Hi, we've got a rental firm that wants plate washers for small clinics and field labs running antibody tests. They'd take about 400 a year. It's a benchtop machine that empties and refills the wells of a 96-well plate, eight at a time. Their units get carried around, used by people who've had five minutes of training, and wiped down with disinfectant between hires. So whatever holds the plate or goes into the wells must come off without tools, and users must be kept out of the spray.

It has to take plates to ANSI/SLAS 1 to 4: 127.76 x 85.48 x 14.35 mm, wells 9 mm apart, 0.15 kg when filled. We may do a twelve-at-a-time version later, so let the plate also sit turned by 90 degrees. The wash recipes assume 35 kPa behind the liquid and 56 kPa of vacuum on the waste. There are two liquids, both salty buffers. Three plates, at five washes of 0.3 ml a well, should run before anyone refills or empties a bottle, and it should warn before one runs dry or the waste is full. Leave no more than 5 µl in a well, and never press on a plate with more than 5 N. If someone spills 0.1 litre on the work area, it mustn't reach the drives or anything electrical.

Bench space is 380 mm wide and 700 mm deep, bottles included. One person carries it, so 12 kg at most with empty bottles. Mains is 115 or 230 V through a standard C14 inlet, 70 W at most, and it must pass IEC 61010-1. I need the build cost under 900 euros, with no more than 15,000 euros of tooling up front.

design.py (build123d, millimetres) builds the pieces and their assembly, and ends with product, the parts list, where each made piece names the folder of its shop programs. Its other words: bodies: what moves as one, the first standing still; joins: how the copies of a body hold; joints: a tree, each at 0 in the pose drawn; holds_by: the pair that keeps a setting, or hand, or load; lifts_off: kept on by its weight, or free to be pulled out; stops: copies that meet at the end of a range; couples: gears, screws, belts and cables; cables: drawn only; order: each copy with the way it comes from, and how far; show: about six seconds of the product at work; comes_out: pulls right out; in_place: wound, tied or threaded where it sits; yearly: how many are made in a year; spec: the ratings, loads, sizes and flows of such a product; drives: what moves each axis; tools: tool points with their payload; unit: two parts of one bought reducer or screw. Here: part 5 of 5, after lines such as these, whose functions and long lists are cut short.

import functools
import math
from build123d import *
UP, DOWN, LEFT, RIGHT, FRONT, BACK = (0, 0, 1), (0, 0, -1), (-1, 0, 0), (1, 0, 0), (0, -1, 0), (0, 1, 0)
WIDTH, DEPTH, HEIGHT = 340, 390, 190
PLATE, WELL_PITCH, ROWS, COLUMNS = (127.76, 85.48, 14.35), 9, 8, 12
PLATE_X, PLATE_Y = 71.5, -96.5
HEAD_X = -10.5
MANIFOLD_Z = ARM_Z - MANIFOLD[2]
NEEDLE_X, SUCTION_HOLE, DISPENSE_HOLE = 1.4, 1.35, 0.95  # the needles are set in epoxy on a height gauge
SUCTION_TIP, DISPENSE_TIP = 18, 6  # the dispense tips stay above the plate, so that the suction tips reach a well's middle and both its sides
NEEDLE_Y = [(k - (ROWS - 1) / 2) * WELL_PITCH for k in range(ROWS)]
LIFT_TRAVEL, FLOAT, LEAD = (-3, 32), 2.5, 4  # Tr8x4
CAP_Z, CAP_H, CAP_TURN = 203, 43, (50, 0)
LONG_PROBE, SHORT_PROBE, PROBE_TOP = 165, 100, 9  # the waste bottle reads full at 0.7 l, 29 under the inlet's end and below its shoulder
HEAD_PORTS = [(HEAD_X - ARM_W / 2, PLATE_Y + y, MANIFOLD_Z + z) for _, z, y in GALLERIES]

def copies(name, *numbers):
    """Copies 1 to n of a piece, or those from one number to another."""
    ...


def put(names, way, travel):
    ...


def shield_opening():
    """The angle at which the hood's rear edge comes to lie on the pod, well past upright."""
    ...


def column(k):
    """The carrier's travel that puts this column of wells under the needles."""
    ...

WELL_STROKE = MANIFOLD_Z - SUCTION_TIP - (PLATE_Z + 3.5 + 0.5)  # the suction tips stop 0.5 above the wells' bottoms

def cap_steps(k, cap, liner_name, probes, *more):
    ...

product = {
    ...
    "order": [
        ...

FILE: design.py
        put("@shield", UP, 90), put(copies("Pivot washer", 2), BACK, 30), put("Shield pivot-1", LEFT, 33), put("Shield pivot-2", RIGHT, 33),
        *[cap_steps(k, f"Supply cap-{k}", f"Supply liner-{k}", copies("Long probe", 2 * k - 1, 2 * k), put(f"Dip tube-{k}", DOWN, 15), put(f"Strainer-{k}", DOWN, 15)) for k in (1, 2)],
        cap_steps(3, "Waste cap-1", "Waste liner-1", copies("Short probe", 2), put(copies("Probe sleeve", 2), DOWN, SHORT_PROBE), put("Inlet tube-1", DOWN, CAP_H)),
        put(["Mains plug-1", "Wall plug-1"], BACK, 25), put("Drain bottle-1", BACK, 30),
        put([*copies("Supply bottle", 2), "Waste bottle-1"], UP, 60), *[put(f"@cap {k}", UP, 200) for k in (1, 2, 3)], put("Tee-3", UP, 20),
        {"put": ["Bundle tie-1"], "in_place": "tied"},
    ],

    "show": [
        {"move": {"shield": shield_opening()}, "seconds": 0.8}, {"move": {"lift": LIFT_TRAVEL[1] - 1}, "seconds": 0.45}, {"move": {"lift": 0}, "seconds": 0.4},
        *[step for k, seconds in ((1, 0.35), (2, 0.15), (3, 0.15), (COLUMNS, 0.6))
          for step in ({"move": {"carrier": column(k)}, "seconds": seconds}, {"move": {"lift": WELL_STROKE}, "seconds": 0.3}, {"move": {"lift": 0}, "seconds": 0.25})],
        {"move": {"carrier": 0}, "seconds": 0.8}, {"move": {"shield": 0}, "seconds": 0.7},
    ],
    "spec": {"grams": 8600 + 1000, "size": [WIDTH, None, None], "volts": 230, "watts": 70, "flows": [
        {"of": "water", "bar": 0.35, "in": [HEAD_PORTS[1][0] - 8, *HEAD_PORTS[1][1:]], "out": [HEAD_X - NEEDLE_X, PLATE_Y + NEEDLE_Y[0], MANIFOLD_Z - DISPENSE_TIP + 1], "bore": 0.5},
        {"of": "water", "bar": 0.56, "in": [HEAD_X + NEEDLE_X, PLATE_Y + NEEDLE_Y[0], MANIFOLD_Z - SUCTION_TIP + 1], "out": [HEAD_PORTS[0][0] - 8, *HEAD_PORTS[0][1:]], "bore": 0.7},
    ]},
}
